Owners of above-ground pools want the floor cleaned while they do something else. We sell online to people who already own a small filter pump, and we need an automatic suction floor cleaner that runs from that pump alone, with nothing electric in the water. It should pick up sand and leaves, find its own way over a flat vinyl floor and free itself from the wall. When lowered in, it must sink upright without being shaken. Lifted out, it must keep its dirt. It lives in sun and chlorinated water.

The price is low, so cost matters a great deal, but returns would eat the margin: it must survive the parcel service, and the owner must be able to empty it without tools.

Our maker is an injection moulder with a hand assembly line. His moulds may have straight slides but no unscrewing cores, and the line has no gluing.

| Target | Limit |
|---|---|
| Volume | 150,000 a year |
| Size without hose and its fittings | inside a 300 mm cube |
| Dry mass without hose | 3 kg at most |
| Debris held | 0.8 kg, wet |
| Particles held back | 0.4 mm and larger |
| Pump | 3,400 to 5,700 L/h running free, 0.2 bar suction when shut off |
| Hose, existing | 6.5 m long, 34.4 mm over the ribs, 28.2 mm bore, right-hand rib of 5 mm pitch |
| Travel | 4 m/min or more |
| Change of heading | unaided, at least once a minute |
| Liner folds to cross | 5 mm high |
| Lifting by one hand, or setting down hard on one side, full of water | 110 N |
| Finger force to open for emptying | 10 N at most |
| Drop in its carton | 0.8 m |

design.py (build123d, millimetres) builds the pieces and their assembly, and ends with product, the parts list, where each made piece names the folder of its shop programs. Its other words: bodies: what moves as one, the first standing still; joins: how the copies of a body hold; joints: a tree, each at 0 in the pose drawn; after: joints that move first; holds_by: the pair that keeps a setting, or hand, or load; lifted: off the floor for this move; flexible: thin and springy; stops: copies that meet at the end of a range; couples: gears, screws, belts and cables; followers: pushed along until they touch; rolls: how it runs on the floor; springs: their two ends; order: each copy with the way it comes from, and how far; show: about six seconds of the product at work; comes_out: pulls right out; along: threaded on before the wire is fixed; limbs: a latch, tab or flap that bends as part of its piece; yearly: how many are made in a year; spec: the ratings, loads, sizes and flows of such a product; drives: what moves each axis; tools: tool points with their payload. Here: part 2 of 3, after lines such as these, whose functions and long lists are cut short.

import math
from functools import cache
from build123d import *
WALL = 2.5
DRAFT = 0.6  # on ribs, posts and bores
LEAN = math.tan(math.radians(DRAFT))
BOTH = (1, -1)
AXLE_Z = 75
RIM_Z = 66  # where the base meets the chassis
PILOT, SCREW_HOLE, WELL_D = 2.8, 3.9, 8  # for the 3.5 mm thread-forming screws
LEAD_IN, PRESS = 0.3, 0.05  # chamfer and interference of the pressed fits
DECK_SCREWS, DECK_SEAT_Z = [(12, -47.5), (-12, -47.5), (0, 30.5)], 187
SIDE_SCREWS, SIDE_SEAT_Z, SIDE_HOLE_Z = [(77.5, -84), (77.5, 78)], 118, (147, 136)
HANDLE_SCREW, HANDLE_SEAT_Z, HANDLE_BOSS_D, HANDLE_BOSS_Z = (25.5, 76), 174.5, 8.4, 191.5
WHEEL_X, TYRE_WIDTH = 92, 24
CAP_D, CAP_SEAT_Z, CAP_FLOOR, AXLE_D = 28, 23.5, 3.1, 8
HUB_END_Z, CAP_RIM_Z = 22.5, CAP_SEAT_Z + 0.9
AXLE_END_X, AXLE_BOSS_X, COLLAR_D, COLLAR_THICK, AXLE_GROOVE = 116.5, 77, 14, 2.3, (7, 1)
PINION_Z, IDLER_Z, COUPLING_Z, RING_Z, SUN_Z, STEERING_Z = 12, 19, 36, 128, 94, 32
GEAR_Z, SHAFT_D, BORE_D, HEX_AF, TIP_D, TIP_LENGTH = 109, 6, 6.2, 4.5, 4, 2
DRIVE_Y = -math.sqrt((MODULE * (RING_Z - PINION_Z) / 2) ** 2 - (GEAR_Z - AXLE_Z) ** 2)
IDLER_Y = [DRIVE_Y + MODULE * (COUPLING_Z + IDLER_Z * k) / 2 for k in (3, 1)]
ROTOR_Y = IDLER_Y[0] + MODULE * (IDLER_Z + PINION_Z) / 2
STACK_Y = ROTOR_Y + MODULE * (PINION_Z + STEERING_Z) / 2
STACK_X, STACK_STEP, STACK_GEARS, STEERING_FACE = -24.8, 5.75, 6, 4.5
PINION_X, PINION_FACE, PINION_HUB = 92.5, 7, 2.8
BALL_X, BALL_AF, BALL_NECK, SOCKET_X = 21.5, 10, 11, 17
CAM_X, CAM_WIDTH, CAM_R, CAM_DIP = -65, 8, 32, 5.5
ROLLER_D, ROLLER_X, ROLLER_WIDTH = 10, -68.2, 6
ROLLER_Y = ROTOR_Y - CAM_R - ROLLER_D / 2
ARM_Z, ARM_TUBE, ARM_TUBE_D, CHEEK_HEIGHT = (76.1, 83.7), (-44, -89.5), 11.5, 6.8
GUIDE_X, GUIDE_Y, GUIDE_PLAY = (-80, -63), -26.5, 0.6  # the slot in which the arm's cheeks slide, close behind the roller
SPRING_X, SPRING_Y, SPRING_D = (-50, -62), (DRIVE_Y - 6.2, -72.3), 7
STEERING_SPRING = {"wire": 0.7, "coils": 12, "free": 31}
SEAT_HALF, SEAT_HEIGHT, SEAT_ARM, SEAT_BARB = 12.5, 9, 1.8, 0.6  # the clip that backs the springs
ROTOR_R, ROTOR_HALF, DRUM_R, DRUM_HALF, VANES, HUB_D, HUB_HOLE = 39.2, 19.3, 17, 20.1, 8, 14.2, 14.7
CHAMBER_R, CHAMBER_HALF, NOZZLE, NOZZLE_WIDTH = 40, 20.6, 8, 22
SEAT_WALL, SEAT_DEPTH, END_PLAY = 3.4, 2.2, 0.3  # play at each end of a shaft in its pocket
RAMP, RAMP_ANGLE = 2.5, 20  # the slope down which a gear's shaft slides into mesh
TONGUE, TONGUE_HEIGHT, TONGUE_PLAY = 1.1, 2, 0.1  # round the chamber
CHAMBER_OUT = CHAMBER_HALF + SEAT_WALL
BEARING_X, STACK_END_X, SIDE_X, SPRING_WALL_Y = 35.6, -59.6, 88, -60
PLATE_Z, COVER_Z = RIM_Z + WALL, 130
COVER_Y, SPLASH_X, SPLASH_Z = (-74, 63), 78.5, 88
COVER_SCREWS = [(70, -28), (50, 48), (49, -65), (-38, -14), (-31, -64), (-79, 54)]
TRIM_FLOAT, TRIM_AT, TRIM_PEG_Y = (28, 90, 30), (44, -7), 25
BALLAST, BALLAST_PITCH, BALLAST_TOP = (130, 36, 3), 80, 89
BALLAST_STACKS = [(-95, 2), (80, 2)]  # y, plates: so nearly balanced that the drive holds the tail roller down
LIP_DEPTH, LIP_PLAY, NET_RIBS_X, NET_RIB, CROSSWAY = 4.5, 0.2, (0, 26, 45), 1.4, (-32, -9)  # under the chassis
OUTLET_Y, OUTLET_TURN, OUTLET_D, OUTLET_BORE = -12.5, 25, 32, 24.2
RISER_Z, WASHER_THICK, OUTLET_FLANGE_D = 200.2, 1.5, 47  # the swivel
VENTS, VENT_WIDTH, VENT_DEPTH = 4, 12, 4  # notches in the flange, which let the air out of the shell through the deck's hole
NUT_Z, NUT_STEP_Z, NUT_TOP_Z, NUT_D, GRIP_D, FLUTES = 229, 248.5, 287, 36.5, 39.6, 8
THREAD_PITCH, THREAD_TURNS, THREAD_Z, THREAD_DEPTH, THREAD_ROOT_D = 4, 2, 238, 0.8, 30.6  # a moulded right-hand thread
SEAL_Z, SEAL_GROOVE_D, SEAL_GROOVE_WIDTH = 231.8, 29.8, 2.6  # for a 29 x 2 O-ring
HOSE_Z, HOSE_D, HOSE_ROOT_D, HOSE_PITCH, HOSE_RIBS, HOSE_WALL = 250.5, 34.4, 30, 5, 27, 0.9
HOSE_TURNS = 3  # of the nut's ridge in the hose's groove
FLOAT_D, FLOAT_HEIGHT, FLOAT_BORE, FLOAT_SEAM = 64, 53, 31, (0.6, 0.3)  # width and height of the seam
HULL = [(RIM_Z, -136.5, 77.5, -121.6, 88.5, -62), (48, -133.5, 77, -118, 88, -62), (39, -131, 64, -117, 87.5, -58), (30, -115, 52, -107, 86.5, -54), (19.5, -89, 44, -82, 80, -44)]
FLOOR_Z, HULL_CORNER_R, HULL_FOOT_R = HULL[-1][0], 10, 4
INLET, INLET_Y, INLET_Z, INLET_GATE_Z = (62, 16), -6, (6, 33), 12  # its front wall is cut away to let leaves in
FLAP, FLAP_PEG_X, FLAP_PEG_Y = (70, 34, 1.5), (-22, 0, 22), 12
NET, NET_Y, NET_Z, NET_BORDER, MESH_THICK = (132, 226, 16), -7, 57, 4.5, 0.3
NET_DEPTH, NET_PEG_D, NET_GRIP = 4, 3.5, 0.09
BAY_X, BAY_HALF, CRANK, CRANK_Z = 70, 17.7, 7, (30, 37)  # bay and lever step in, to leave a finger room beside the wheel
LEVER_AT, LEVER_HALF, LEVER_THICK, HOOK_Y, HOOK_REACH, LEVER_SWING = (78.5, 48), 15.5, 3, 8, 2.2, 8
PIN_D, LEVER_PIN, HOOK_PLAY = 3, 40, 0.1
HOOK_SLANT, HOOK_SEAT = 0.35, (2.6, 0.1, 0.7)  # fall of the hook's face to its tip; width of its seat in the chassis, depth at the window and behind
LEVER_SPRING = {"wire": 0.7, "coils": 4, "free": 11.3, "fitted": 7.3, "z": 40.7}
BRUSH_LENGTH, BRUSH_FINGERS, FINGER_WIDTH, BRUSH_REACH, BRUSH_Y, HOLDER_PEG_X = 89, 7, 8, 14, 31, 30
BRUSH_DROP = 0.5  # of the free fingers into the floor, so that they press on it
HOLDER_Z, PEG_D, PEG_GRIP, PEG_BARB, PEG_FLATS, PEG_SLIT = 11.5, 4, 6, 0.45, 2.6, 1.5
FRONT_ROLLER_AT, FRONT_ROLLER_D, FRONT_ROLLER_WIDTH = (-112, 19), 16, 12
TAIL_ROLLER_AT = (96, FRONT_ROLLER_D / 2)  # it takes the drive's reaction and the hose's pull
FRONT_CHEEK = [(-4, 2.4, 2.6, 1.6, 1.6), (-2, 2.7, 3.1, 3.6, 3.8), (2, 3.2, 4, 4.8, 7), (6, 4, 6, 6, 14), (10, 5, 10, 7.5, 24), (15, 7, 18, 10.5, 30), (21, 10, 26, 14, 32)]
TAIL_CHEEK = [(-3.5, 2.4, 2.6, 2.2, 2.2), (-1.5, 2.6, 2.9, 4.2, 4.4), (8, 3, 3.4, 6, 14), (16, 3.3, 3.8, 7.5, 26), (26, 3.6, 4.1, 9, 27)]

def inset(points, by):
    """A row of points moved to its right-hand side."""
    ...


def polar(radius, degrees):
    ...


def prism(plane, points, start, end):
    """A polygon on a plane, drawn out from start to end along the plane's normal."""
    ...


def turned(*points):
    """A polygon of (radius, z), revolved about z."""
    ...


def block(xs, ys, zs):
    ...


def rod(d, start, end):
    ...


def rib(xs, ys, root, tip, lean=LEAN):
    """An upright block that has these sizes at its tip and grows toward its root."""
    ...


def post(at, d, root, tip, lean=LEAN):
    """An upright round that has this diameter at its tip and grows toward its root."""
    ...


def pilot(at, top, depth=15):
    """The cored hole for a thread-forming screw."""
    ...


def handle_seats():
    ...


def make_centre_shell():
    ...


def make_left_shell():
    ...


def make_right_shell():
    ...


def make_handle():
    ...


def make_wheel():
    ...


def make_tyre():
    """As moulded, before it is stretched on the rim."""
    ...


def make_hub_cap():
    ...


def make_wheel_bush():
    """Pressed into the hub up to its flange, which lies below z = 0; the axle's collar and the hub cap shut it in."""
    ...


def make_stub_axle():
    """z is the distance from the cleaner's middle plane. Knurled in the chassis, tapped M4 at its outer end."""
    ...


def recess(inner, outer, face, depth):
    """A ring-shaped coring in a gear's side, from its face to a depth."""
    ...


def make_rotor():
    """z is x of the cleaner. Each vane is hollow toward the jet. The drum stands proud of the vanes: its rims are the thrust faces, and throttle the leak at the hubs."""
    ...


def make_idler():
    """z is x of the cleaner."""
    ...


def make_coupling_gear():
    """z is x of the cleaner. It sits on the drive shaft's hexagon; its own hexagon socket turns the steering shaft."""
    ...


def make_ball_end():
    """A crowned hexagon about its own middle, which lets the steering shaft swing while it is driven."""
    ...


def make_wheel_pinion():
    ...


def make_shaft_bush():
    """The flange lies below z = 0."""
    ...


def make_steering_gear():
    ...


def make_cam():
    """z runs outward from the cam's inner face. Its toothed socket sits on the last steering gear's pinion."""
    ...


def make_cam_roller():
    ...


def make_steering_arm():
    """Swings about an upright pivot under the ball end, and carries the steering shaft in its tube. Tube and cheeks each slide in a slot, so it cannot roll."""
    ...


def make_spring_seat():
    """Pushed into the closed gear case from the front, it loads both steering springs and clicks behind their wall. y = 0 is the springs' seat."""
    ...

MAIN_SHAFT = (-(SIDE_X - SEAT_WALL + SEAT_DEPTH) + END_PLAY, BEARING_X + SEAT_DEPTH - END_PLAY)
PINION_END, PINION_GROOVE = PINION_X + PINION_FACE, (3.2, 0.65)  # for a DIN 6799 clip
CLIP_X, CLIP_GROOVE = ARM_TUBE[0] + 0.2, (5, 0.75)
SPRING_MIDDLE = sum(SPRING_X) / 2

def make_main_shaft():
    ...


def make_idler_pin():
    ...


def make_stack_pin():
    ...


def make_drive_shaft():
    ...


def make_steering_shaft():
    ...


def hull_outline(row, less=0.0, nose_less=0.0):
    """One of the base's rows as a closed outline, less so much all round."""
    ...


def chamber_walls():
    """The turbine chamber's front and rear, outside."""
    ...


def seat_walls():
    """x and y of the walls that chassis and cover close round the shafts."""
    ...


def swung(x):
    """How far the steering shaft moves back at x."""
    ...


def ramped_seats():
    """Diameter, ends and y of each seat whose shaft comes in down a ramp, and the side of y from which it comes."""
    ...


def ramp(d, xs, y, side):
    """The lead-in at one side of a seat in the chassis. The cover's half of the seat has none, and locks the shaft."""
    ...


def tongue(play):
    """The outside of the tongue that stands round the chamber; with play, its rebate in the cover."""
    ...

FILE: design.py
@cache
def seats():
    """The seats of shafts and bushes, the springs' holes and the steering arm's slots, half in the chassis and half in the cover."""
    z = GEAR_Z
    with BuildPart() as room:
        add([rod(d, (x0, y, z), (x1, y, z)) for d, (x0, x1), y, _ in ramped_seats()])
        add(rod(SHAFT_D, (MAIN_SHAFT[0] - END_PLAY, ROTOR_Y, z), (MAIN_SHAFT[1] + END_PLAY, ROTOR_Y, z)))
        add(rod(HUB_HOLE, (-CHAMBER_OUT - 2, ROTOR_Y, z), (CHAMBER_OUT + 2, ROTOR_Y, z)))
        for x in SPRING_X:
            add(rod(SPRING_D + 0.6, (x, SPRING_Y[1], z), (x, SPRING_WALL_Y + 2, z)))
        for way in BOTH:
            add(rib((GUIDE_X[0], GUIDE_X[1] + 2), (GUIDE_Y - SEAT_WALL - 2, GUIDE_Y + 2), z, z + way * (CHEEK_HEIGHT + GUIDE_PLAY) / 2))
            for side in BOTH:
                xs = [SPRING_MIDDLE + side * (SEAT_HALF + out) for out in (0, 5)]
                add(rib(xs, (SPRING_Y[1], SPRING_WALL_Y + 2), z, z + way * (SEAT_HEIGHT / 2 + 0.15)))
        travel = swung(-SIDE_X) - 0.1  # the oblong's rear end stops the steering arm at the sun gear
        with BuildSketch(Plane.YZ.offset(-SIDE_X - 2)):
            with Locations((DRIVE_Y + (travel - 0.3) / 2, z)):
                SlotCenterToCenter(travel + 0.3, ARM_TUBE_D + 0.25)
        extrude(amount=SEAT_WALL + 4)
    return room.part


def chamber_room(way, outline):
    """Half of the turbine chamber, above or below the shafts: the rotor's circle and a further outline of (y, z)."""
    with BuildPart() as room:
        add(rod(2 * CHAMBER_R, (-30, ROTOR_Y, GEAR_Z), (30, ROTOR_Y, GEAR_Z)))
        add(prism(Plane.YZ, outline, -30, 30))
        add(rib((-CHAMBER_HALF + 0.55, CHAMBER_HALF - 0.55), (-60, 80), GEAR_Z, GEAR_Z + way * 50), mode=Mode.INTERSECT)
    return room.part


def chamber_coring(ys, root, tip):
    """The hollow behind the chamber's round wall."""
    with BuildPart() as room:
        add(rib((-CHAMBER_HALF - 0.6, CHAMBER_HALF + 0.6), ys, root, tip))
        add(rod(2 * CHAMBER_R + 4.4, (-30, ROTOR_Y, GEAR_Z), (30, ROTOR_Y, GEAR_Z)), mode=Mode.SUBTRACT)
    return room.part


NOZZLE_Z = GEAR_Z - math.sqrt(CHAMBER_R**2 - (CHAMBER_R - NOZZLE) ** 2) - 2


def ballast_screws():
    """Each screw's place, and the height of its boss."""
    return [((side * BALLAST_PITCH / 2, y), BALLAST_TOP - plates * BALLAST[2]) for y, plates in BALLAST_STACKS for side in BOTH]


def side_screws():
    return [(side * x, y) for x, y in SIDE_SCREWS for side in BOTH]


def hook_windows():
    x = LEVER_AT[0] - LEVER_THICK / 2 - 0.2
    return [((a * x, a * (x + 7)), (b * (HOOK_Y - 0.3), b * (LEVER_HALF + 0.3))) for a in BOTH for b in BOTH]


@cache
def make_chassis():
    front, rear = chamber_walls()
    jet, net_lip = ROTOR_Y - CHAMBER_R - 0.1, NET_Z + MESH_THICK + 0.1  # the suction lifts the net against this lip, and against the ribs within it
    throats = [(NOZZLE_Z - WALL, NOZZLE_WIDTH / 2 + 2, jet + 0.1, jet + NOZZLE + 1), (NOZZLE_Z, NOZZLE_WIDTH / 2, jet + 0.15, jet + NOZZLE - 0.05)]
    nozzle = Solid.make_loft([Wire.make_polygon([(-x, a, z), (x, a, z), (x, b, z), (-x, b, z)]) for z, x, a, b in throats], ruled=True)
    seat = SIDE_SEAT_Z - WALL
    well = turned((0, RIM_Z), (WELL_D / 2 + 0.2, RIM_Z), (WELL_D / 2 - 0.35, seat), (SCREW_HOLE / 2, seat), (SCREW_HOLE / 2, SIDE_SEAT_Z), (0, SIDE_SEAT_Z))
    with BuildPart() as tray:  # the room within the lip that seals the base's rim
        add(Solid.make_loft([hull_outline((z, *HULL[0][1:]), WALL + less) for z, less in ((RIM_Z, 2.3), (RIM_Z - LIP_DEPTH, 2.2))], ruled=True))
        for side in BOTH:
            add(rib((side * (BAY_X - WALL - 1.5), side * 100), (-BAY_HALF - WALL - 1.8, BAY_HALF + WALL + 1.8), RIM_Z, RIM_Z - LIP_DEPTH), mode=Mode.SUBTRACT)
    with BuildPart() as lips:
        add(hull(WALL + LIP_PLAY))
        split(bisect_by=Plane.XY.offset(RIM_Z - LIP_DEPTH))
        add(tray.part, mode=Mode.SUBTRACT)
        for less, mode, taper in ((1.6, Mode.ADD, 1), (3.8, Mode.SUBTRACT, -1)):
            with BuildSketch(Plane((0, NET_Y, RIM_Z))):
                RectangleRounded(NET[0] - 2 * less, NET[1] - 2 * less, NET[2] - less)
            extrude(amount=net_lip - RIM_Z, taper=taper, mode=mode)
        runs = [(NET_Y - NET[1] / 2 + 3, CROSSWAY[0]), (CROSSWAY[1], NET_Y + NET[1] / 2 - 3)]  # the water crosses between them to the nozzle
        add([rib((x - NET_RIB / 2, x + NET_RIB / 2), ys, RIM_Z, net_lip) for x in {side * x for x in NET_RIBS_X for side in BOTH} for ys in runs])
    with BuildPart() as corings:
        add([chamber_coring(ys, RIM_Z, GEAR_Z - 10) for ys in ((jet + NOZZLE + 1 + WALL, ROTOR_Y - 10), (ROTOR_Y + 10, rear - 2.2))])
        add(rib((-NET_RIB / 2, NET_RIB / 2), (CROSSWAY[1], rear), GEAR_Z, net_lip), mode=Mode.SUBTRACT)
    with BuildPart() as rim:
        add(tongue(0))
        add(rib((-CHAMBER_HALF - 0.03, CHAMBER_HALF + 0.03), (jet - 0.3, ROTOR_Y + CHAMBER_R + 0.05), GEAR_Z + 5, GEAR_Z), mode=Mode.SUBTRACT)
        add(rib((-30, 30), (ROTOR_Y - HUB_HOLE / 2 - 0.05, ROTOR_Y + HUB_HOLE / 2 + 0.05), GEAR_Z + 5, GEAR_Z), mode=Mode.SUBTRACT)
    with BuildPart() as splash:  # low walls that close the wheel housings
        for less, mode in (((0.3, 0.55), Mode.ADD), ((2.2, 1.95), Mode.SUBTRACT)):
            add(Solid.make_loft([hull_outline((z, *HULL[0][1:]), by, 1.1) for z, by in zip((PLATE_Z, SPLASH_Z), less)], ruled=True), mode=mode)
        add([block((-SPLASH_X, SPLASH_X), (-200, 200), (0, 100)), block((-100, 100), (DRIVE_Y - 11, ROTOR_Y + 10), (0, 100))], mode=Mode.SUBTRACT)
        for side in BOTH:
            add(prism(Plane.YZ, [(side * y - 5, z) for y, z in ((117, PLATE_Z + 2), (98, SPLASH_Z + 1), (130, SPLASH_Z + 1))], -100, 100), mode=Mode.SUBTRACT)
    with BuildPart() as chassis:
        add(Solid.extrude(Face(hull_outline(HULL[0], 0, 1.1)), (0, 0, WALL)))
        add([lips.part, splash.part])
        add(rib((-CHAMBER_OUT, CHAMBER_OUT), (front, rear), PLATE_Z, GEAR_Z))
        add([rib(xs, ys, PLATE_Z, GEAR_Z) for xs, ys in seat_walls()])
        add([rib((CHAMBER_OUT - 1, SIDE_X - 1), (y, y + 1.6), PLATE_Z, PLATE_Z + 16) for y in (DRIVE_Y + 21, ROTOR_Y + 5)])
        add(rib((-CHAMBER_OUT + 1, STACK_END_X - 1), (STACK_Y - 0.8, STACK_Y + 0.8), PLATE_Z, PLATE_Z + 16))
        for side in BOTH:
            ends = side * AXLE_BOSS_X, side * (SIDE_X - 1)
            add(rod(13, (ends[0], 0, AXLE_Z), (ends[1], 0, AXLE_Z)))
            add(prism(Plane.YZ, [(-6.7, PLATE_Z), (6.7, PLATE_Z), (6.5, AXLE_Z), (-6.5, AXLE_Z)], min(ends), max(ends)))
        add([post(at, 7.2, PLATE_Z, GEAR_Z) for at in COVER_SCREWS])
        add([post(at, WELL_D + 2.7, PLATE_Z, SIDE_SEAT_Z) for at in side_screws()])
        add([post(at, 7.2, PLATE_Z, top) for at, top in ballast_screws()])
        add([post((BALL_X, DRIVE_Y), 10.4, PLATE_Z, ARM_Z[0] - 0.1), post((BALL_X, DRIVE_Y), 6.9, ARM_Z[0] - 0.1, ARM_Z[1] + 0.5)])
        add(chamber_room(-1, [(jet - 0.25, GEAR_Z), (jet, NOZZLE_Z), (jet + NOZZLE, NOZZLE_Z), (jet + NOZZLE + 0.1, NOZZLE_Z + 4), (ROTOR_Y, GEAR_Z)]), mode=Mode.SUBTRACT)
        add(rib((-CHAMBER_HALF + 0.4, CHAMBER_HALF - 0.4), (jet + 0.1, jet + NOZZLE + 1), RIM_Z - 1, NOZZLE_Z - WALL), mode=Mode.SUBTRACT)
        add(nozzle, mode=Mode.SUBTRACT)
        add(corings.part, mode=Mode.SUBTRACT)
        add(seats(), mode=Mode.SUBTRACT)
        add([ramp(*seat) for seat in ramped_seats()], mode=Mode.SUBTRACT)
        add(rim.part)
        for at in COVER_SCREWS:
            add([pilot(at, GEAR_Z), post(at, 3.4, RIM_Z - 1, GEAR_Z - 17)], mode=Mode.SUBTRACT)
        for at in side_screws():
            with Locations(Location((*at, 0), (0, 0, 135))):
                add(well, mode=Mode.SUBTRACT)
        add([pilot(at, top, top - RIM_Z - 2) for at, top in ballast_screws()], mode=Mode.SUBTRACT)
        add([post((BALL_X, DRIVE_Y), 3.2, RIM_Z - 1, ARM_Z[1] - 1.5), post((BALL_X, DRIVE_Y), 5.4, RIM_Z - 1, ARM_Z[0] - 2.5)], mode=Mode.SUBTRACT)
        for side in BOTH:
            add([rod(AXLE_D - 0.05, (side * (AXLE_BOSS_X - 1), 0, AXLE_Z), (side * 95, 0, AXLE_Z)), rod(COLLAR_D + 0.4, (side * SIDE_X, 0, AXLE_Z), (side * 95, 0, AXLE_Z))], mode=Mode.SUBTRACT)
            add(rib((side * (AXLE_BOSS_X + WALL), side * (SIDE_X - WALL)), (-4.2, 4.2), RIM_Z - 1, PLATE_Z), mode=Mode.SUBTRACT)
        for (edge, out), ys in hook_windows():  # the seat slopes more than the hook's face, so that the hook rests on the window's edge
            behind = edge - math.copysign(HOOK_SEAT[0], edge)
            outline = [(edge, RIM_Z - 1), (edge, PLATE_Z - HOOK_SEAT[1]), (behind, PLATE_Z - HOOK_SEAT[2]), (behind, PLATE_Z + 1), (out, PLATE_Z + 1), (out, RIM_Z - 1)]
            add(prism(Plane.XZ, outline, *sorted(-y for y in ys)), mode=Mode.SUBTRACT)
    return chassis.part


def trim_pegs():
    return [(a * TRIM_AT[0], TRIM_AT[1] + b * TRIM_PEG_Y) for a in BOTH for b in BOTH]


ROOF_Z = GEAR_Z + CHAMBER_R + 0.5
CAM_WINDOW = ((CAM_X + 1, CAM_X - CAM_WIDTH - 1.5), (ROTOR_Y - 27, ROTOR_Y + 27))
RISER_BORE = OUTLET_BORE + 4.4


@cache
def make_turbine_cover():
    front, rear = chamber_walls()
    jet, top = ROTOR_Y - CHAMBER_R - 0.3, COVER_Z + WALL
    with BuildPart() as hood:
        add(rod(2 * CHAMBER_R + 4.4, (-30, ROTOR_Y, GEAR_Z), (30, ROTOR_Y, GEAR_Z)))
        add(prism(Plane.YZ, [(front, COVER_Z), (front + 0.3, ROOF_Z + WALL), (ROTOR_Y, ROOF_Z + WALL), (ROTOR_Y + 12, ROOF_Z - 2), (ROTOR_Y + 12, COVER_Z)], -30, 30))
        add(rib((-CHAMBER_HALF - 2.2, CHAMBER_HALF + 2.2), (-60, 80), COVER_Z, ROOF_Z + 5), mode=Mode.INTERSECT)
    with BuildPart() as cover:
        with BuildSketch(Plane.XY.offset(COVER_Z)):
            with Locations((0, sum(COVER_Y) / 2)):
                RectangleRounded(2 * SIDE_X + 1, COVER_Y[1] - COVER_Y[0], 8)
        extrude(amount=WALL)
        add(rib((-CHAMBER_OUT, CHAMBER_OUT), (front, rear), COVER_Z, GEAR_Z))
        add([rib(xs, ys, COVER_Z, GEAR_Z) for xs, ys in seat_walls()])
        add([post(at, WELL_D + 3.6, COVER_Z, GEAR_Z) for at in COVER_SCREWS])
        add(chamber_coring((ROTOR_Y + 20, rear - 2.2), top + 1, GEAR_Z + 10), mode=Mode.SUBTRACT)
        add(hood.part)
        add(post((0, OUTLET_Y), RISER_BORE + 4.8, top, RISER_Z))
        add([post(at, 7.2, top, DECK_SEAT_Z) for at in DECK_SCREWS])
        for x, y in DECK_SCREWS:
            toward = Vector(-x, OUTLET_Y - y)
            web = Plane((x, y, 0), x_dir=toward, z_dir=(0, 0, 1))
            add(web * rib((2.5, toward.length - RISER_BORE / 2 - 1), (-0.7, 0.7), top, DECK_SEAT_Z - 12))
        add([post(at, 7, top, top + 16) for at in trim_pegs()])
        add([post(at, 3.6, top + 17, top) for at in trim_pegs()], mode=Mode.SUBTRACT)
        add(chamber_room(1, [(jet, GEAR_Z), (jet + 0.45, ROOF_Z), (ROTOR_Y - 2, ROOF_Z), (ROTOR_Y + 8, ROOF_Z - 2), (ROTOR_Y, GEAR_Z)]), mode=Mode.SUBTRACT)
        add(post((0, OUTLET_Y), RISER_BORE - 1.1, RISER_Z, ROOF_Z), mode=Mode.SUBTRACT)
        add(tongue(TONGUE_PLAY), mode=Mode.SUBTRACT)
        for side, y in (*((1, y) for y in IDLER_Y), (-1, STACK_Y)):  # the pins' pockets open into the rebate
            xs = side * (CHAMBER_HALF + 0.5), side * (CHAMBER_OUT - SEAT_DEPTH + 0.1)
            add(rib(xs, (y - BORE_D / 2, y + BORE_D / 2), GEAR_Z - 1, GEAR_Z + TONGUE_HEIGHT + TONGUE_PLAY), mode=Mode.SUBTRACT)
        add(seats(), mode=Mode.SUBTRACT)
        for at in COVER_SCREWS:
            add([post(at, WELL_D - 0.4, top + 1, GEAR_Z + WALL), rod(SCREW_HOLE, (*at, GEAR_Z), (*at, top))], mode=Mode.SUBTRACT)
        for at in DECK_SCREWS:
            add([pilot(at, DECK_SEAT_Z), post(at, 3.4, COVER_Z - 1, DECK_SEAT_Z - 17)], mode=Mode.SUBTRACT)
        add(block(*CAM_WINDOW, (COVER_Z - 1, top + 1)), mode=Mode.SUBTRACT)
    return cover.part


@cache
def make_trim_float():
    width, length, height = TRIM_FLOAT
    with BuildPart() as foam:
        with BuildSketch():
            RectangleRounded(width, length, 7)
        extrude(amount=height, taper=2)
        fillet(foam.edges().group_by(Axis.Z)[-1], 4)
        add([post((0, side * TRIM_PEG_Y), 6.1, 0, 18) for side in BOTH], mode=Mode.SUBTRACT)
    return foam.part


@cache
def make_ballast():
    with BuildPart() as plate:
        with BuildSketch():
            RectangleRounded(*BALLAST[:2], 8)
            with GridLocations(BALLAST_PITCH, 1, 2, 1):
                Circle(2.4, mode=Mode.SUBTRACT)
        extrude(amount=BALLAST[2])
    return plate.part


# ---------------------------------------------------------------- outlet and hose, each about z; the outlet and the nut at their true height

FLANGE_LOW = RISER_Z + WASHER_THICK


def thread_ridge(root, crest, start, pitch=THREAD_PITCH, turns=THREAD_TURNS):
    """The half turns of a ridge from the radius root to the radius crest; its middle starts on +x at this height."""
    sunk, edge = root + math.copysign(0.3, root - crest), crest + math.copysign(0.06, root - crest)
    section = Face(Wire.make_polygon([(r, 0, start + z) for r, z in ((sunk, -1.6), (edge, -0.7), (crest, 0), (edge, 0.7), (sunk, 1.6))]))
    half = Solid.sweep(section, Edge.make_helix(pitch, pitch / 2, root, center=(0, 0, start)), is_frenet=True)
    return [half.moved(Location((0, 0, k * pitch / 2), (0, 0, 180 * k))) for k in range(2 * turns)]


@cache
def make_outlet():
    r, bore, flange, spigot = OUTLET_D / 2, OUTLET_BORE / 2, OUTLET_FLANGE_D / 2, RISER_BORE / 2 - 0.15
    below, above = SEAL_Z - SEAL_GROOVE_WIDTH / 2, SEAL_Z + SEAL_GROOVE_WIDTH / 2
    root = THREAD_ROOT_D / 2
    neck = [(r + 0.2, below), (SEAL_GROOVE_D / 2, below), (SEAL_GROOVE_D / 2, above), (r + 0.2, above), (r + 0.2, above + 0.8), (root, above + 1.4)]
    low = [(bore + 0.1, RISER_Z - 10), (spigot - 0.6, RISER_Z - 10), (spigot - 0.1, RISER_Z - 9), (spigot + 0.02, FLANGE_LOW), (flange, FLANGE_LOW), (flange, FLANGE_LOW + WALL), (r + 0.55, FLANGE_LOW + WALL)]
    with BuildPart() as outlet:
        add(turned(*low, *neck, (root, NUT_STEP_Z - 0.6), (root - 0.6, NUT_STEP_Z), (bore + 0.85, NUT_STEP_Z), (bore + 0.25, FLANGE_LOW)))
        with BuildSketch(Plane.XY.offset(FLANGE_LOW)):
            with PolarLocations(flange, VENTS, start_angle=180 / VENTS):
                SlotOverall(VENT_WIDTH, 2 * VENT_DEPTH, rotation=90)
        extrude(amount=WALL, mode=Mode.SUBTRACT)
        add(thread_ridge(root, root + THREAD_DEPTH, THREAD_Z))
        for side in BOTH:
            for x, reach in ((-8, 17.5), (0, 19.5), (8, 17.5)):
                fin = Solid.make_loft([Wire.make_polygon([(x - w, side * (reach - 5.5), z), (x + w, side * (reach - 5.5), z), (x + w * 0.7, side * y, z), (x - w * 0.7, side * y, z)]) for z, w, y in ((FLANGE_LOW + 1, 1.6, reach), (NUT_Z - 5, 1.3, reach - 0.4), (NUT_Z - 0.5, 1.1, reach - 3))], ruled=True)
                add(fin)
        add(turned((0, FLANGE_LOW), (bore + 0.25, FLANGE_LOW), (bore + 0.85, NUT_STEP_Z), (0, NUT_STEP_Z)), mode=Mode.SUBTRACT)
    return outlet.part


@cache
def make_swivel_washer():
    with BuildPart() as washer:
        Cylinder(19, WASHER_THICK, align=(Align.CENTER, Align.CENTER, Align.MIN))
        Hole(RISER_BORE / 2)
    return washer.part

@cache
def make_collar_nut():
    """The hose screws into its socket, up to the shoulder; the taper grips its first two turns, so that it does not back off."""
    bore, socket = OUTLET_D / 2 + 0.38, HOSE_D / 2 + 0.1
    outside = [(NUT_D / 2 - 0.6, NUT_Z), (NUT_D / 2 - 0.1, NUT_Z + 0.5), (NUT_D / 2 + 0.15, NUT_STEP_Z), (GRIP_D / 2, NUT_STEP_Z + 2.5), (GRIP_D / 2 - 0.4, NUT_TOP_Z)]
    mouth = [(13, HOSE_Z), (13, NUT_STEP_Z), (bore - 0.2, NUT_STEP_Z), (bore + 0.2, NUT_Z + 0.8), (bore + 0.6, NUT_Z)]
    with BuildPart() as flute:
        for x, half in ((GRIP_D / 2 - 0.8, 3.8), (GRIP_D / 2 + 0.5, 5.6)):
            with BuildSketch(Plane((x, 0, NUT_STEP_Z + 6), x_dir=(0, 1, 0), z_dir=(1, 0, 0)).rotated((0, -DRAFT, 0))) as outline:
                with BuildLine():
                    Polyline((-half, 3 - half), (half, 3 - half), (half + 0.6, 40), (-half - 0.6, 40), close=True)
                make_face()
                fillet(outline.vertices().group_by(Axis.Y)[0], half - 0.6)
        loft(ruled=True)
    with BuildPart() as nut:
        add(turned(*outside, (socket + 0.38, NUT_TOP_Z), (socket + 0.18, HOSE_Z + (HOSE_TURNS + 1.5) * HOSE_PITCH), (socket - 0.35, HOSE_Z), *mouth))
        add(thread_ridge(bore, bore - THREAD_DEPTH, THREAD_Z - THREAD_PITCH / 2 + 0.2))
        add(thread_ridge(socket + 0.1, socket + 0.1 - THREAD_DEPTH, HOSE_Z + HOSE_PITCH - 0.5, HOSE_PITCH, HOSE_TURNS))
        with PolarLocations(0, FLUTES, start_angle=15):
            add(flute.part, mode=Mode.SUBTRACT)
    return nut.part


def hose_section(less):
    """The hose's outline across its axis, less so much. The groove lies on +x and the round rib on -x."""
    crest, root = HOSE_D / 2 - less, HOSE_ROOT_D / 2 - less
    return Wire([Edge.make_spline([polar(root + (crest - root) * (1 - math.cos(math.radians(a / 2)) ** 4), a) for a in range(0, 360, 15)], periodic=True)])


def corrugation(section, turns, start=0):
    """A section wound into a right-hand helix."""
    turn = Solid.extrude_linear_with_rotation(section, (0, 0, 0), (0, 0, HOSE_PITCH), 360)
    with BuildPart() as body:
        with Locations([(0, 0, (start + k) * HOSE_PITCH) for k in range(turns)]):
            add(turn)
    return body.part


@cache
def make_hose():
    # bought by the length: only the cleaner's end of the 6.5 m is drawn
    return corrugation(Face(hose_section(0), [hose_section(HOSE_WALL)]), HOSE_RIBS)


@cache
def make_hose_float():
    """A barrel with its mould's seam, which lies in the plane y = 0."""
    r, half, (width, height) = FLOAT_D / 2, FLOAT_HEIGHT / 2, FLOAT_SEAM
    with BuildPart() as foam:
        with BuildSketch(Plane.XZ) as barrel:
            with BuildLine():
                ThreePointArc((r - 3.5, 0), (r, half), (r - 3.5, FLOAT_HEIGHT))
                Polyline((r - 3.5, FLOAT_HEIGHT), (0, FLOAT_HEIGHT), (0, 0), (r - 3.5, 0))
            make_face()
            fillet(barrel.vertices().group_by(Axis.X)[-1], 10)
        revolve(axis=Axis.Z)
        for side in BOTH:
            seam = Solid.extrude(barrel.sketch.face().moved(Location((height, -width / 2, 0))), (0, width, 0))
            add(seam.rotate(Axis.Z, 90 - 90 * side))
        add(rod(FLOAT_BORE, (0, 0, 0), (0, 0, FLOAT_HEIGHT)), mode=Mode.SUBTRACT)
    return foam.part


# ---------------------------------------------------------------- base


@cache
def hull(depth):
    """The base as one solid with its two lever bays, so far under its outer face."""
    rows = [(z + depth * 0.92 * (z < RIM_Z), *rest) for z, *rest in HULL]
    with BuildPart() as body:
        add(Solid.make_loft([hull_outline(row, depth) for row in rows], ruled=True))
        if not depth:
            fillet([edge for edge in body.edges() if edge.bounding_box().size.Z > 1 and abs((edge @ 0.5).Y) > 70], HULL_CORNER_R)
            fillet(body.faces().sort_by(Axis.Z)[0].edges(), HULL_FOOT_R)
        for side in BOTH:
            bay = [(side * (bay_wall(z) - depth), BAY_HALF + depth + (RIM_Z - z) * LEAN, z + 0.4 * depth) for z in (0, *CRANK_Z, RIM_Z)]
            add(Solid.make_loft([Wire.make_polygon([(x, -y, z), (side * 100, -y, z), (side * 100, y, z), (x, y, z)]) for x, y, z in bay], ruled=True), mode=Mode.SUBTRACT)
    return body.part


def bay_wall(z):
    return BAY_X - (RIM_Z - z) * LEAN - CRANK * (z <= CRANK_Z[0])


def holder_pegs():
    return [(a * HOLDER_PEG_X, INLET_Y + b * BRUSH_Y) for a in BOTH for b in BOTH]


def inlet_walls(grown):
    return (-INLET[0] / 2 - grown, INLET[0] / 2 + grown), (INLET_Y - INLET[1] / 2 - grown, INLET_Y + INLET[1] / 2 + grown)


def roller_cheek(at, rows, side, depth=0.0):
    """One of the two cheeks that carry a roller, flaring into the base; with a depth, its coring."""
    (y, z), inner, out = at, FRONT_ROLLER_WIDTH / 2 + 0.5, math.copysign(1, at[0])
    sections = []
    for h, edge, middle, ahead, behind in rows:
        x0, y0, y1 = inner - (h + 4) * LEAN + depth, y + out * (ahead - depth), y - out * (behind - depth)
        x1, x2 = x0 + max(edge - 1.6 * depth, 0.5 * edge), x0 + middle - 2 * depth
        a, b, c, d, e = ((side * x, w, z + h) for x, w in ((x1, y1), (x0, y1), (x0, y0), (x1, y0), (x2, (y0 + y1) / 2)))
        sections.append(Wire([*Wire.make_polygon([a, b, c, d], close=False).edges(), Edge.make_three_point_arc(d, e, a)]))
    return Solid.make_loft(sections, ruled=True)


def net_pegs():
    return [(0, NET_Y + side * NET[1] / 6) for side in BOTH]


PIN_WALL_Y = BAY_HALF + 0.2


def pin_slot(x, ys, way):
    """Half of a bore for a lever's pin, open upward or downward. A slot of each kind, end to end, makes the closed bore."""
    z, r = LEVER_AT[1], (PIN_D - PRESS) / 2
    with BuildPart() as room:
        add(rod(2 * r, (x, ys[0], z), (x, ys[1], z)))
        add(rib((x - r, x + r), ys, z + way * 20, z))
    return room.part


@cache
def make_base():
    (pivot_x, pivot_z), floor, shelf = LEVER_AT, FLOOR_Z + 1, NET_Z - NET_DEPTH
    head = INLET_Z[1] + FLAP[2]  # the flap is buttoned over three pegs
    peg = turned((0, floor), (2, floor), (1.75, INLET_Z[1]), (1.75, head), (1.97, head + 0.1), (1.97, head + 0.6), (1.3, head + 2), (0, head + 2))
    with BuildPart() as room:
        add(hull(WALL))
        add([roller_cheek(FRONT_ROLLER_AT, FRONT_CHEEK[4:], side, WALL) for side in BOTH])
        for x, y in net_pegs():
            add(rib((-5, 5), (y - 0.7, y + 0.7), floor, shelf), mode=Mode.SUBTRACT)
            r = NET_PEG_D / 2
            add(turned((0, floor), (r + 0.35, floor), (r, shelf), (r, NET_Z - 1), (r - 0.5, NET_Z - 0.3), (0, NET_Z - 0.3)).moved(Location((x, y, 0))), mode=Mode.SUBTRACT)
        add(rib(*inlet_walls(2), floor, INLET_Z[1]), mode=Mode.SUBTRACT)
        for x in FLAP_PEG_X:
            add(rib((x - 0.8, x + 0.8), (inlet_walls(1)[1][1], FLAP_PEG_Y + 5), floor, INLET_Z[1]), mode=Mode.SUBTRACT)
            add(peg.moved(Location((x, FLAP_PEG_Y, 0))), mode=Mode.SUBTRACT)
        add([post(at, 7.4, floor, FLOOR_Z + PEG_GRIP) for at in holder_pegs()], mode=Mode.SUBTRACT)
        for a in BOTH:
            for b in BOTH:  # ribs that carry and locate the net
                ys, xs = (NET_Y + b * 66, NET_Y + b * 67.4), (a * 30, a * 31.4)
                add([rib((a * (NET[0] / 2 - 5), a * 95), ys, floor, shelf), rib((a * (NET[0] / 2 + 0.3), a * 95), ys, shelf, NET_Z)], mode=Mode.SUBTRACT)
                add([rib(xs, (NET_Y + b * (NET[1] / 2 - 5), b * 140), floor, shelf), rib(xs, (NET_Y + b * (NET[1] / 2 + 0.3), b * 140), shelf, NET_Z)], mode=Mode.SUBTRACT)
    with BuildPart() as base:
        add(hull(0))
        add([roller_cheek(at, rows, side) for at, rows in ((FRONT_ROLLER_AT, FRONT_CHEEK), (TAIL_ROLLER_AT, TAIL_CHEEK)) for side in BOTH])
        add(rib(*inlet_walls(2), floor, INLET_Z[0]))
        add(rib(inlet_walls(-3)[0], (INLET_Y - INLET[1], INLET_Y), INLET_Z[0] - 1, INLET_GATE_Z, 0.2), mode=Mode.SUBTRACT)
        for a in BOTH:
            for b in BOTH:
                add(rib((a * (pivot_x - 3.5), a * (pivot_x + 3.5)), (b * (LEVER_HALF + 0.45), b * (BAY_HALF + 1)), RIM_Z, pivot_z - 3))
                add(rib((a * (BAY_X - 1.5), a * (BAY_X + 1.5)), (b * (SPRING_D / 2 + 0.6), b * (SPRING_D / 2 + 2.2)), RIM_Z, CRANK_Z[1] + 0.5))
                add(pin_slot(a * pivot_x, (b * PIN_WALL_Y, b * (PIN_WALL_Y + 4)), 1), mode=Mode.SUBTRACT)
            add(pin_slot(a * pivot_x, (-PIN_WALL_Y, PIN_WALL_Y), -1), mode=Mode.SUBTRACT)
        add(room.part, mode=Mode.SUBTRACT)
        add(rib(*inlet_walls(-0.3), INLET_Z[0] - 1, INLET_Z[1]), mode=Mode.SUBTRACT)
        add([rod(PEG_D, (*at, FLOOR_Z - 1), (*at, FLOOR_Z + PEG_GRIP)) for at in holder_pegs()], mode=Mode.SUBTRACT)
        add([rod(PIN_D - PRESS, (-14, *at), (14, *at)) for at in (FRONT_ROLLER_AT, TAIL_ROLLER_AT)], mode=Mode.SUBTRACT)
    return base.part


@cache
def make_net_frame():
    """Its top face, which carries the mesh, is z = 0. Two eyes press on pegs of the base, so that it stays when the cleaner is turned over."""
    width, length, radius = NET
    with BuildPart() as frame:
        with BuildSketch():
            RectangleRounded(width, length, radius)
            RectangleRounded(width - 2 * NET_BORDER, length - 2 * NET_BORDER, radius - NET_BORDER, mode=Mode.SUBTRACT)
            Rectangle(WALL, length - 2)
            with GridLocations(1, length / 3, 1, 2):
                Rectangle(width - 2, WALL)
        extrude(amount=-2, taper=3)
        with BuildSketch(Plane.XY.offset(-2)):
            RectangleRounded(width - 0.6, length - 0.6, radius - 0.3)
            RectangleRounded(width - 4.6, length - 4.6, radius - 2.3, mode=Mode.SUBTRACT)
        extrude(amount=2 - NET_DEPTH, taper=3)
        r = (NET_PEG_D - NET_GRIP) / 2
        with Locations([(x, y - NET_Y) for x, y in net_pegs()]):
            add(post((0, 0), NET_PEG_D + 3, 0, -NET_DEPTH))
            add(turned((0, 0), (r, 0), (r, LEAD_IN - NET_DEPTH), (r + LEAD_IN, -NET_DEPTH), (0, -NET_DEPTH)), mode=Mode.SUBTRACT)
    return frame.part


def make_net_mesh():
    with BuildPart() as mesh:
        with BuildSketch():
            RectangleRounded(NET[0] - 1, NET[1] - 1, NET[2] - 0.5)
        extrude(amount=MESH_THICK)
    return mesh.part


FLAP_Y = FLAP_PEG_Y + 5 - FLAP[1] / 2


def make_inlet_flap():
    with BuildPart() as flap:
        with BuildSketch():
            RectangleRounded(*FLAP[:2], 3)
            with Locations([(x, FLAP_PEG_Y - FLAP_Y) for x in FLAP_PEG_X]):
                Circle(1.6, mode=Mode.SUBTRACT)
        extrude(amount=FLAP[2])
    return flap.part


@cache
def make_brush_holder():
    half, slot, r, ledge = BRUSH_LENGTH / 2, 0.8, PEG_D / 2 - 0.08, PEG_GRIP + 0.2
    with BuildPart() as peg:  # split, with a barb that snaps through the base's floor; its back slopes at 45 degrees, so the holder pulls off by hand
        add(turned((0, 0), (r, 0), (r, ledge), (r + PEG_BARB, ledge + PEG_BARB), (r + PEG_BARB, ledge + 0.8), (r - 0.4, ledge + 2.4), (0, ledge + 2.4)))
        add(block((-3, 3), (-PEG_FLATS / 2, PEG_FLATS / 2), (0, ledge + 3)), mode=Mode.INTERSECT)
        add(block((-PEG_SLIT / 2, PEG_SLIT / 2), (-3, 3), (0.3, ledge + 3)), mode=Mode.SUBTRACT)
    with BuildPart() as holder:
        add(block((-half - 2, half + 2), (-2.9, 2.9), (HOLDER_Z, FLOOR_Z)))
        add(rib((-half - 0.1, half + 0.1), (-slot + 0.05, slot - 0.05), HOLDER_Z - 1, FLOOR_Z - WALL), mode=Mode.SUBTRACT)
        for side in BOTH:
            add(peg.part.moved(Location((side * HOLDER_PEG_X, 0, FLOOR_Z))))
    return holder.part


BRUSH_CURVE = [(0, FLOOR_Z - WALL), (0, HOLDER_Z - 0.5), (-4, 4.5), (-BRUSH_REACH, 0.8 - BRUSH_DROP)]  # y, z of the strip's middle


@cache
def make_brush():
    """A slotted strip that curls toward -y."""
    gap = (BRUSH_LENGTH - BRUSH_FINGERS * FINGER_WIDTH) / (BRUSH_FINGERS - 1)
    front, back = ([(y + side * 1.02, z) for y, z in BRUSH_CURVE[:2]] + inset(BRUSH_CURVE, -side * 0.8)[2:] for side in (-1, 1))
    with BuildPart() as brush:
        with BuildSketch(Plane.YZ):
            with BuildLine():
                Polyline(front[1], front[0], back[0], back[1])
                ThreePointArc(*front[1:])
                ThreePointArc(*back[1:])
                Line(front[-1], back[-1])
            make_face()
        extrude(amount=BRUSH_LENGTH / 2, both=True)
        with GridLocations(FINGER_WIDTH + gap, 1, BRUSH_FINGERS - 1, 1):
            add(block((-gap / 2, gap / 2), (-20, 5), (-1, BRUSH_CURVE[1][1])), mode=Mode.SUBTRACT)
    return brush.part


@cache
def make_front_roller():
    r, half = FRONT_ROLLER_D / 2, FRONT_ROLLER_WIDTH / 2
    with BuildPart() as roller:
        with BuildSketch(Plane.XZ):
            with BuildLine():
                ThreePointArc((r - 2, -half), (r, 0), (r - 2, half))
                Polyline((r - 2, half), (1.65, half), (1.65, -half), (r - 2, -half))
            make_face()
        revolve(axis=Axis.Z)
        add([recess(3, 4.8, -half, 4.5), recess(3, 4.8, half, -4.5)], mode=Mode.SUBTRACT)
    return roller.part


@cache
def make_release_lever():
    """About its pivot, with +x outward. Pressing the pad in swings both hooks off the chassis; their faces slant down to the tips, so the tray's weight pulls them shut."""
    (x, z), half = LEVER_AT, LEVER_THICK / 2
    catch, pad, spring = PLATE_Z - z, FLOOR_Z - 2 - z, LEVER_SPRING["z"] - z
    low, high, stop = CRANK_Z[0] - z, CRANK_Z[1] - z, pad + 5.5
    outside = [(half, RIM_Z - 3 - z), (half, high - 1), (half - CRANK, low - 1), (half - CRANK, pad)]
    inside = [(-half - CRANK, pad), (-half - CRANK, low), (-half, high), (-half, RIM_Z - 3 - z)]
    hook = [(-half, catch - 8), (-half, catch + HOOK_PLAY), (-half - HOOK_REACH, catch + HOOK_PLAY - HOOK_SLANT), (-half - HOOK_REACH, catch + 1.2), (0, catch + 5.5), (half - 0.6, catch + 5.5), (half, catch), (half, catch - 8)]
    swing = math.radians(LEVER_SWING)
    open_stop = (x - bay_wall(z + stop) + (stop - 1) * math.sin(swing)) / math.cos(swing)
    with BuildPart() as lever:
        add(prism(Plane.XZ, outside + inside, -LEVER_HALF, LEVER_HALF))
        add(rod(6.6, (0, -LEVER_HALF, 0), (0, LEVER_HALF, 0)))
        for side in BOTH:
            add(prism(Plane.XZ, hook, *sorted((side * HOOK_Y, side * LEVER_HALF))))
        inward = Plane((0, 0, 0), x_dir=(0, 0, 1), z_dir=(-1, 0, 0))
        add([inward * rib((at - 1, at + 1), (-3.3, 3.3), root, reach) for at, root, reach in ((12, half, x - bay_wall(z + 13)), (stop, half + CRANK, open_stop))])
        add(inward * post((spring, 0), 4.4, half, half + 3.3))
        add([rod(1.8, (half - CRANK, -LEVER_HALF + 2, pad + 1.5 + 3 * k), (half - CRANK, LEVER_HALF - 2, pad + 1.5 + 3 * k)) for k in range(3)])
        add(rod(3.2, (0, -LEVER_HALF, 0), (0, LEVER_HALF, 0)), mode=Mode.SUBTRACT)
    return lever.part


# ---------------------------------------------------------------- springs and standard parts


def coil(wire, length):
    with BuildPart() as spring:
        Cylinder(SPRING_D / 2, length, align=(Align.CENTER, Align.CENTER, Align.MIN))
        Hole(SPRING_D / 2 - wire)
    return spring.part


def make_steering_spring():
    return coil(STEERING_SPRING["wire"], SPRING_Y[0] - SPRING_Y[1])


def make_lever_spring():
    return coil(LEVER_SPRING["wire"], LEVER_SPRING["fitted"])


def pan_screw(d, length, head, height, point):
    """A pan head screw with a cross recess; point is the tip's diameter and the length of its cone."""
    with BuildPart() as screw:
        add(turned((0, -length), (point[0] / 2, -length), (d / 2, point[1] - length), (d / 2, 0), (head / 2, 0), (head / 2, height * 0.5), (head * 0.43, height * 0.82), (head * 0.32, height), (0, height)))
        for plane in (Plane.XZ, Plane.YZ):
            add(prism(plane, [(-d * 0.55, height), (-d * 0.15, height * 0.3), (d * 0.15, height * 0.3), (d * 0.55, height)], -d / 8, d / 8), mode=Mode.SUBTRACT)
    return screw.part


def dowel(d, length):
    with BuildPart() as pin:
        Cylinder(d / 2, length, align=(Align.CENTER, Align.CENTER, Align.MIN))
        chamfer(pin.edges().filter_by(GeomType.CIRCLE), d / 10)
    return pin.part


def e_clip(groove, outside, thick):
    with BuildPart() as clip:
        with BuildSketch():
            Circle(outside / 2)
            Circle(groove / 2, mode=Mode.SUBTRACT)
            with Locations((outside / 2, 0)):
                Rectangle(outside, 0.84 * groove, mode=Mode.SUBTRACT)
        extrude(amount=thick)
    return clip.part


def make_sealing_ring():
    with BuildPart() as ring:
        Torus((29 + 2) / 2, 1)
    return ring.part


# ---------------------------------------------------------------- assembly


def on_axis(x, y, z, side=1, turn=0.0):
    """A place whose z runs along side * x, and whose x is turned from +y toward +z."""
    return Plane((x, y, z), x_dir=(0, *polar(1, turn)), z_dir=(side, 0, 0)).location


def meshed(turn, teeth, toward, other_teeth):
    """How a gear must be turned to mesh with one that is turned so, and from which it lies in the direction toward."""
    return toward + 180 - (180 - (toward - turn) * teeth) / other_teeth


IDLER_TURNS = [meshed(0, PINION_Z, 180, IDLER_Z)]
IDLER_TURNS.append(meshed(IDLER_TURNS[0], IDLER_Z, 180, IDLER_Z))
COUPLING_TURN = meshed(IDLER_TURNS[1], IDLER_Z, 180, COUPLING_Z)
PINION_TURN = math.degrees(math.atan2(GEAR_Z - AXLE_Z, DRIVE_Y)) * (1 - RING_Z / PINION_Z)  # in mesh with a wheel that is not turned
WHEEL_TURN = math.remainder(COUPLING_TURN - PINION_TURN, 360 / PINION_Z) * PINION_Z / RING_Z
STACK_TURNS = [0.0]
for k in range(STACK_GEARS):
    STACK_TURNS.append(meshed(STACK_TURNS[-1], PINION_Z, 180 * (k % 2), STEERING_Z) % (360 / math.gcd(PINION_Z, STEERING_Z)))
CAM_TURN = 180 + math.remainder(STACK_TURNS[-1], 360 / PINION_Z)
HOSE_PLACE = Location((0, OUTLET_Y, 0), (0, 0, OUTLET_TURN))
UPSIDE_DOWN = (180, 0, 0)
LEVER_SEAT_X = LEVER_AT[0] - LEVER_THICK / 2

if __name__ == "__main__":
    long_screw, ballast_screw = (pan_screw(3.5, length, 6.6, 2.9, (0.7, 2.8)) for length in (16, 19))
    handle_screw, hub_screw = pan_screw(4.2, 16, 8, 3.5, (0.8, 3.4)), pan_screw(4, 10, 8, 3.1, (3.1, 0.5))
    idler_pin, lever_pin, roller_pin = make_idler_pin(), dowel(PIN_D, LEVER_PIN), dowel(PIN_D, 20)
    axle_clip, pinion_clip = e_clip(7, 14, 0.9), e_clip(3.2, 7, 0.6)
    steering_spring, lever_spring = make_steering_spring(), make_lever_spring()
    wheel_places = [on_axis(side * WHEEL_X, 0, AXLE_Z, side, WHEEL_TURN) for side in BOTH]
    brush_places = [Location((0, INLET_Y - side * BRUSH_Y, 0), (0, 0, 90 - 90 * side)) for side in BOTH]
    assembly = Compound(children=[
        Location() * make_chassis(),  # Chassis-1
        Location() * make_turbine_cover(),  # Turbine cover-1
        Location() * make_centre_shell(),  # Centre shell-1
        Location() * make_left_shell(),  # Left shell-1
        Location() * make_right_shell(),  # Right shell-1
        Location() * make_handle(),  # Handle-1
        *[Location((side * TRIM_AT[0], TRIM_AT[1], COVER_Z + WALL)) * make_trim_float() for side in BOTH],  # Trim float
        *[Location((0, y, BALLAST_TOP - (k + 1) * BALLAST[2])) * make_ballast() for y, plates in BALLAST_STACKS for k in range(plates)],  # Ballast
        *[Location((*at, BALLAST_TOP)) * ballast_screw for at, _ in ballast_screws()],  # Ballast screw
        *[Location((*at, GEAR_Z + WALL)) * long_screw for at in COVER_SCREWS],  # Cover screw
        *[Location((*at, DECK_SEAT_Z + WALL)) * long_screw for at in DECK_SCREWS],  # Deck screw
        *[Location((*at, SIDE_SEAT_Z - WALL), UPSIDE_DOWN) * long_screw for at in side_screws()],  # Shell screw
        *[Location((*at, HANDLE_SEAT_Z - WALL), UPSIDE_DOWN) * handle_screw for at in handle_seats()],  # Handle screw
        *[place * make_wheel() for place in wheel_places],  # Wheel
        *[place * make_tyre() for place in wheel_places],  # Tyre
        *[place * end * make_wheel_bush() for end in (Location(), Location((0, 0, HUB_END_Z), UPSIDE_DOWN)) for place in wheel_places],  # Wheel bush
        *[place * make_hub_cap() for place in wheel_places],  # Hub cap
        *[on_axis(side * (AXLE_END_X + CAP_FLOOR), 0, AXLE_Z, side, 20) * hub_screw for side in BOTH],  # Hub screw
        *[on_axis(0, 0, AXLE_Z, side) * make_stub_axle() for side in BOTH],  # Stub axle
        *[on_axis(side * (AXLE_BOSS_X - 0.95), 0, AXLE_Z, side, -90) * axle_clip for side in BOTH],  # Axle clip
        on_axis(0, ROTOR_Y, GEAR_Z) * make_main_shaft(),  # Main shaft-1
        on_axis(0, ROTOR_Y, GEAR_Z) * make_rotor(),  # Rotor-1
        *[on_axis(0, y, GEAR_Z, 1, turn) * make_idler() for y, turn in zip(IDLER_Y, IDLER_TURNS)],  # Idler
        *[on_axis(0, y, GEAR_Z) * idler_pin for y in IDLER_Y],  # Idler pin
        on_axis(0, DRIVE_Y, GEAR_Z, 1, COUPLING_TURN) * make_coupling_gear(),  # Coupling gear-1
        on_axis(0, DRIVE_Y, GEAR_Z, 1, COUPLING_TURN) * make_drive_shaft(),  # Drive shaft-1
        on_axis(BEARING_X - 0.1, DRIVE_Y, GEAR_Z) * make_shaft_bush(),  # Shaft bush-1
        on_axis(SIDE_X + 0.1, DRIVE_Y, GEAR_Z, -1) * make_shaft_bush(),  # Shaft bush-2
        *[on_axis(side * PINION_X, DRIVE_Y, GEAR_Z, side, COUPLING_TURN) * make_wheel_pinion() for side in BOTH],  # Wheel pinion
        *[on_axis(side * (PINION_END + 0.02), DRIVE_Y, GEAR_Z, side, -90) * pinion_clip for side in BOTH],  # Pinion clip
        on_axis(0, DRIVE_Y, GEAR_Z, 1, COUPLING_TURN) * make_steering_shaft(),  # Steering shaft-1
        on_axis(BALL_X, DRIVE_Y, GEAR_Z, 1, COUPLING_TURN) * make_ball_end(),  # Ball end-1
        on_axis(CLIP_X + 0.02, DRIVE_Y, GEAR_Z, 1, -90) * e_clip(5, 11, 0.7),  # Shaft clip-1
        Location() * make_steering_arm(),  # Steering arm-1
        on_axis(ROLLER_X, ROLLER_Y, GEAR_Z, -1) * make_cam_roller(),  # Cam roller-1
        on_axis(ROLLER_X + 3, ROLLER_Y, GEAR_Z, -1) * dowel(3, 12),  # Cam roller pin-1
        *[Location((x, SPRING_Y[1], GEAR_Z), (-90, 0, 0)) * steering_spring for x in SPRING_X],  # Steering spring
        Location((SPRING_MIDDLE, SPRING_Y[1], GEAR_Z)) * make_spring_seat(),  # Spring seat-1
        *[on_axis(STACK_X - k * STACK_STEP, (STACK_Y, ROTOR_Y)[k % 2], GEAR_Z, -1, turn) * make_steering_gear() for k, turn in enumerate(STACK_TURNS[1:])],  # Steering gear
        on_axis(0, STACK_Y, GEAR_Z) * make_stack_pin(),  # Stack pin-1
        on_axis(CAM_X, ROTOR_Y, GEAR_Z, -1, CAM_TURN) * make_cam(),  # Cam-1
        Location((0, OUTLET_Y, RISER_Z)) * make_swivel_washer(),  # Swivel washer-1
        HOSE_PLACE * make_outlet(),  # Outlet-1
        HOSE_PLACE * Location((0, 0, SEAL_Z)) * make_sealing_ring(),  # Sealing ring-1
        HOSE_PLACE * make_collar_nut(),  # Collar nut-1
        HOSE_PLACE * Location((0, 0, HOSE_Z)) * make_hose(),  # Hose-1
        Location((0, OUTLET_Y, NUT_TOP_Z + 0.5)) * make_hose_float(),  # Hose float-1
        Location() * make_base(),  # Base-1
        Location((0, NET_Y, NET_Z)) * make_net_frame(),  # Net frame-1
        Location((0, NET_Y, NET_Z)) * make_net_mesh(),  # Net mesh-1
        Location((0, FLAP_Y, INLET_Z[1])) * make_inlet_flap(),  # Inlet flap-1
        *[place * make_brush_holder() for place in brush_places],  # Brush holder
        *[place * make_brush() for place in brush_places],  # Brush
        on_axis(0, *FRONT_ROLLER_AT) * make_front_roller(),  # Front roller-1
        on_axis(-10, *FRONT_ROLLER_AT) * roller_pin,  # Front roller pin-1
        on_axis(0, *TAIL_ROLLER_AT) * make_front_roller(),  # Tail roller-1
        on_axis(-10, *TAIL_ROLLER_AT) * roller_pin,  # Tail roller pin-1
        *[Location((side * LEVER_AT[0], 0, LEVER_AT[1]), (0, 0, 90 - 90 * side)) * make_release_lever() for side in BOTH],  # Release lever
        *[Location((side * LEVER_AT[0], -LEVER_PIN / 2, LEVER_AT[1]), (-90, 0, 0)) * lever_pin for side in BOTH],  # Lever pin
        *[on_axis(side * LEVER_SEAT_X, 0, LEVER_SPRING["z"], -side) * lever_spring for side in BOTH],  # Lever spring
    ])


def made(name, material, finish, **more):
    return {name: {"folder": name.lower().replace(" ", "_"), "material": material, "finish": finish, **more}}


def copies(name, count):
    return [f"{name}-{k + 1}" for k in range(count)]


def hinge(name, on, at, axis=(1, 0, 0), **more):
    return {"name": name, "type": "hinge", "on": on, "moves": name, "at": list(at), "axis": list(axis), **more}


def meshes(follows, drive, ratio, follower, driver):
    return {"follows": follows, "drive": drive, "ratio": ratio, "between": [follower, driver]}


def put(name, way, travel, **more):
    return {"put": [name] if isinstance(name, str) else name, "from": list(way), "travel": travel, **more}


def put_along(name, *path, **more):
    return {"put": [name], "path": [list(move) for move in path], **more}


def down_ramp(name, side):
    run, rise = polar(RAMP, RAMP_ANGLE)
    return put_along(name, (0, side * run, rise), (0, 0, 70))


def group(name, first, *steps):
    return {"group": name, "steps": [{"put": [first]}, *steps]}


WHITE, DARK, NATURAL, STEEL = "#e9e9e7 plastic", "#4a4a4c plastic", "#f2efe4 plastic", "stainless steel"
POM, STAINLESS = "acetal (POM)", "stainless steel 316"
UP, DOWN, LEFT, RIGHT, BACK, FRONT = (0, 0, 1), (0, 0, -1), (1, 0, 0), (-1, 0, 0), (0, 1, 0), (0, -1, 0)
STACK = ["turbine", *(f"steering gear {k + 1}" for k in range(STACK_GEARS - 1)), "cam"]
STACK_COPIES = ["Rotor-1", *copies("Steering gear", STACK_GEARS)]
SIDES = [(1, "left", 1), (2, "right", -1)]
TURBINE_TURNS = COUPLING_Z / PINION_Z * RING_Z / PINION_Z  # 32 for one turn of the wheels

# Supply: water only; there is no cable, board or sensor. The pool's low-head pump is rated at 3,400 to 5,700 L/h running free,
# and sucks about 0.2 bar when shut off; through 6.5 m of hose and the cleaner it draws about 1,500 L/h.
# That passes inlet (0.4 m/s), flap, debris tray, mesh, nozzle, turbine, riser, outlet and hose; 6 % leaks in at hubs and swivel.
# 340 rpm of the turbine give 10.6 rpm at the wheels, or 5 m/min, and one turn of the cam a minute.
# In each dip of the cam the springs swing the right pinion from the ring gear to the sun gear:
# that wheel then runs backward, and the cleaner turns on the spot.
# Under water it weighs 5 N and is balanced on its axle within 0.02 N m, so under way it runs level on the tail roller.
product = {
    "name": "Suction pool floor cleaner",
    "yearly": 150000,
    "pieces": {
        **made("Chassis", "ABS", DARK),
        **made("Turbine cover", "ABS", DARK),
        **made("Centre shell", "ASA", WHITE),
        **made("Left shell", "ASA", WHITE),
        **made("Right shell", "ASA", WHITE),
        **made("Handle", "ASA", WHITE),
        **made("Trim float", "foam", "#efe9d2 plastic"),
        **made("Ballast", STAINLESS, STEEL),
        **made("Wheel", POM, WHITE),
        **made("Tyre", "TPE", "#2f2f30 rubber"),
        **made("Wheel bush", POM, NATURAL),
        **made("Hub cap", POM, WHITE),
        **made("Stub axle", STAINLESS, STEEL),
        **made("Main shaft", STAINLESS, STEEL),
        **made("Rotor", POM, NATURAL),
        **made("Idler", POM, NATURAL),
        **made("Idler pin", STAINLESS, STEEL),
        **made("Stack pin", STAINLESS, STEEL),
        **made("Coupling gear", POM, NATURAL),
        **made("Drive shaft", STAINLESS, STEEL),
        **made("Shaft bush", POM, NATURAL),
        **made("Wheel pinion", POM, "black plastic"),
        **made("Steering shaft", STAINLESS, STEEL),
        **made("Ball end", POM, "black plastic"),
        **made("Steering arm", POM, "#8c8f93 plastic"),
        **made("Cam roller", POM, "black plastic"),
        **made("Steering spring", STAINLESS, STEEL),
        **made("Spring seat", POM, NATURAL),
        **made("Steering gear", POM, NATURAL),
        **made("Cam", POM, NATURAL),

        **made("Swivel washer", "HDPE", NATURAL),
        **made("Outlet", POM, "#45b8bd plastic"),
        **made("Collar nut", "PP", WHITE),
        **made("Hose float", "foam", "#d3c8bb plastic"),
        **made("Base", "ABS", DARK),
        **made("Net frame", "PP", "#9a9da0 plastic"),
        **made("Inlet flap", "rubber EPDM", "black rubber"),
        **made("Brush holder", "PP", DARK),
        **made("Brush", "TPE", "#626264 rubber"),
        **made("Front roller", POM, WHITE),
        **made("Tail roller", POM, WHITE, folder="front_roller"),
        **made("Release lever", POM, "#45b8bd plastic"),
        **made("Lever spring", STAINLESS, STEEL),
        "Net mesh": {"bought": "polypropylene filter mesh, 0.30 mm openings", "finish": "#f4f4f4 plastic", "material": "PP", "grams": 4},
        "Hose": {"bought": "spiral pool hose, 34.4 over the ribs, 28.2 bore, pitch 5", "finish": "#8b8d93 plastic", "material": "LDPE", "flexible": True},
        "Sealing ring": {"bought": "ORING 29x2", "material": "rubber EPDM"},
        # the hub screws carry a locking patch, and the grooved pins are drawn plain
        **{name: {"bought": size, "material": STAINLESS, "finish": STEEL} for name, size in {
            "Ballast screw": "TAPPING 3.5x19", "Cover screw": "TAPPING 3.5x16", "Deck screw": "TAPPING 3.5x16",
            "Shell screw": "TAPPING 3.5x16", "Handle screw": "TAPPING 4.2x16", "Hub screw": "ISO7045 M4x10",
            "Axle clip": "DIN6799 7", "Shaft clip": "DIN6799 5", "Pinion clip": "DIN6799 3.2",
            "Cam roller pin": "grooved pin ISO 8745 3 x 12", "Front roller pin": "grooved pin ISO 8745 3 x 20",
            "Tail roller pin": "grooved pin ISO 8745 3 x 20", "Lever pin": "grooved pin ISO 8745 3 x 40",
        }.items()},
    },
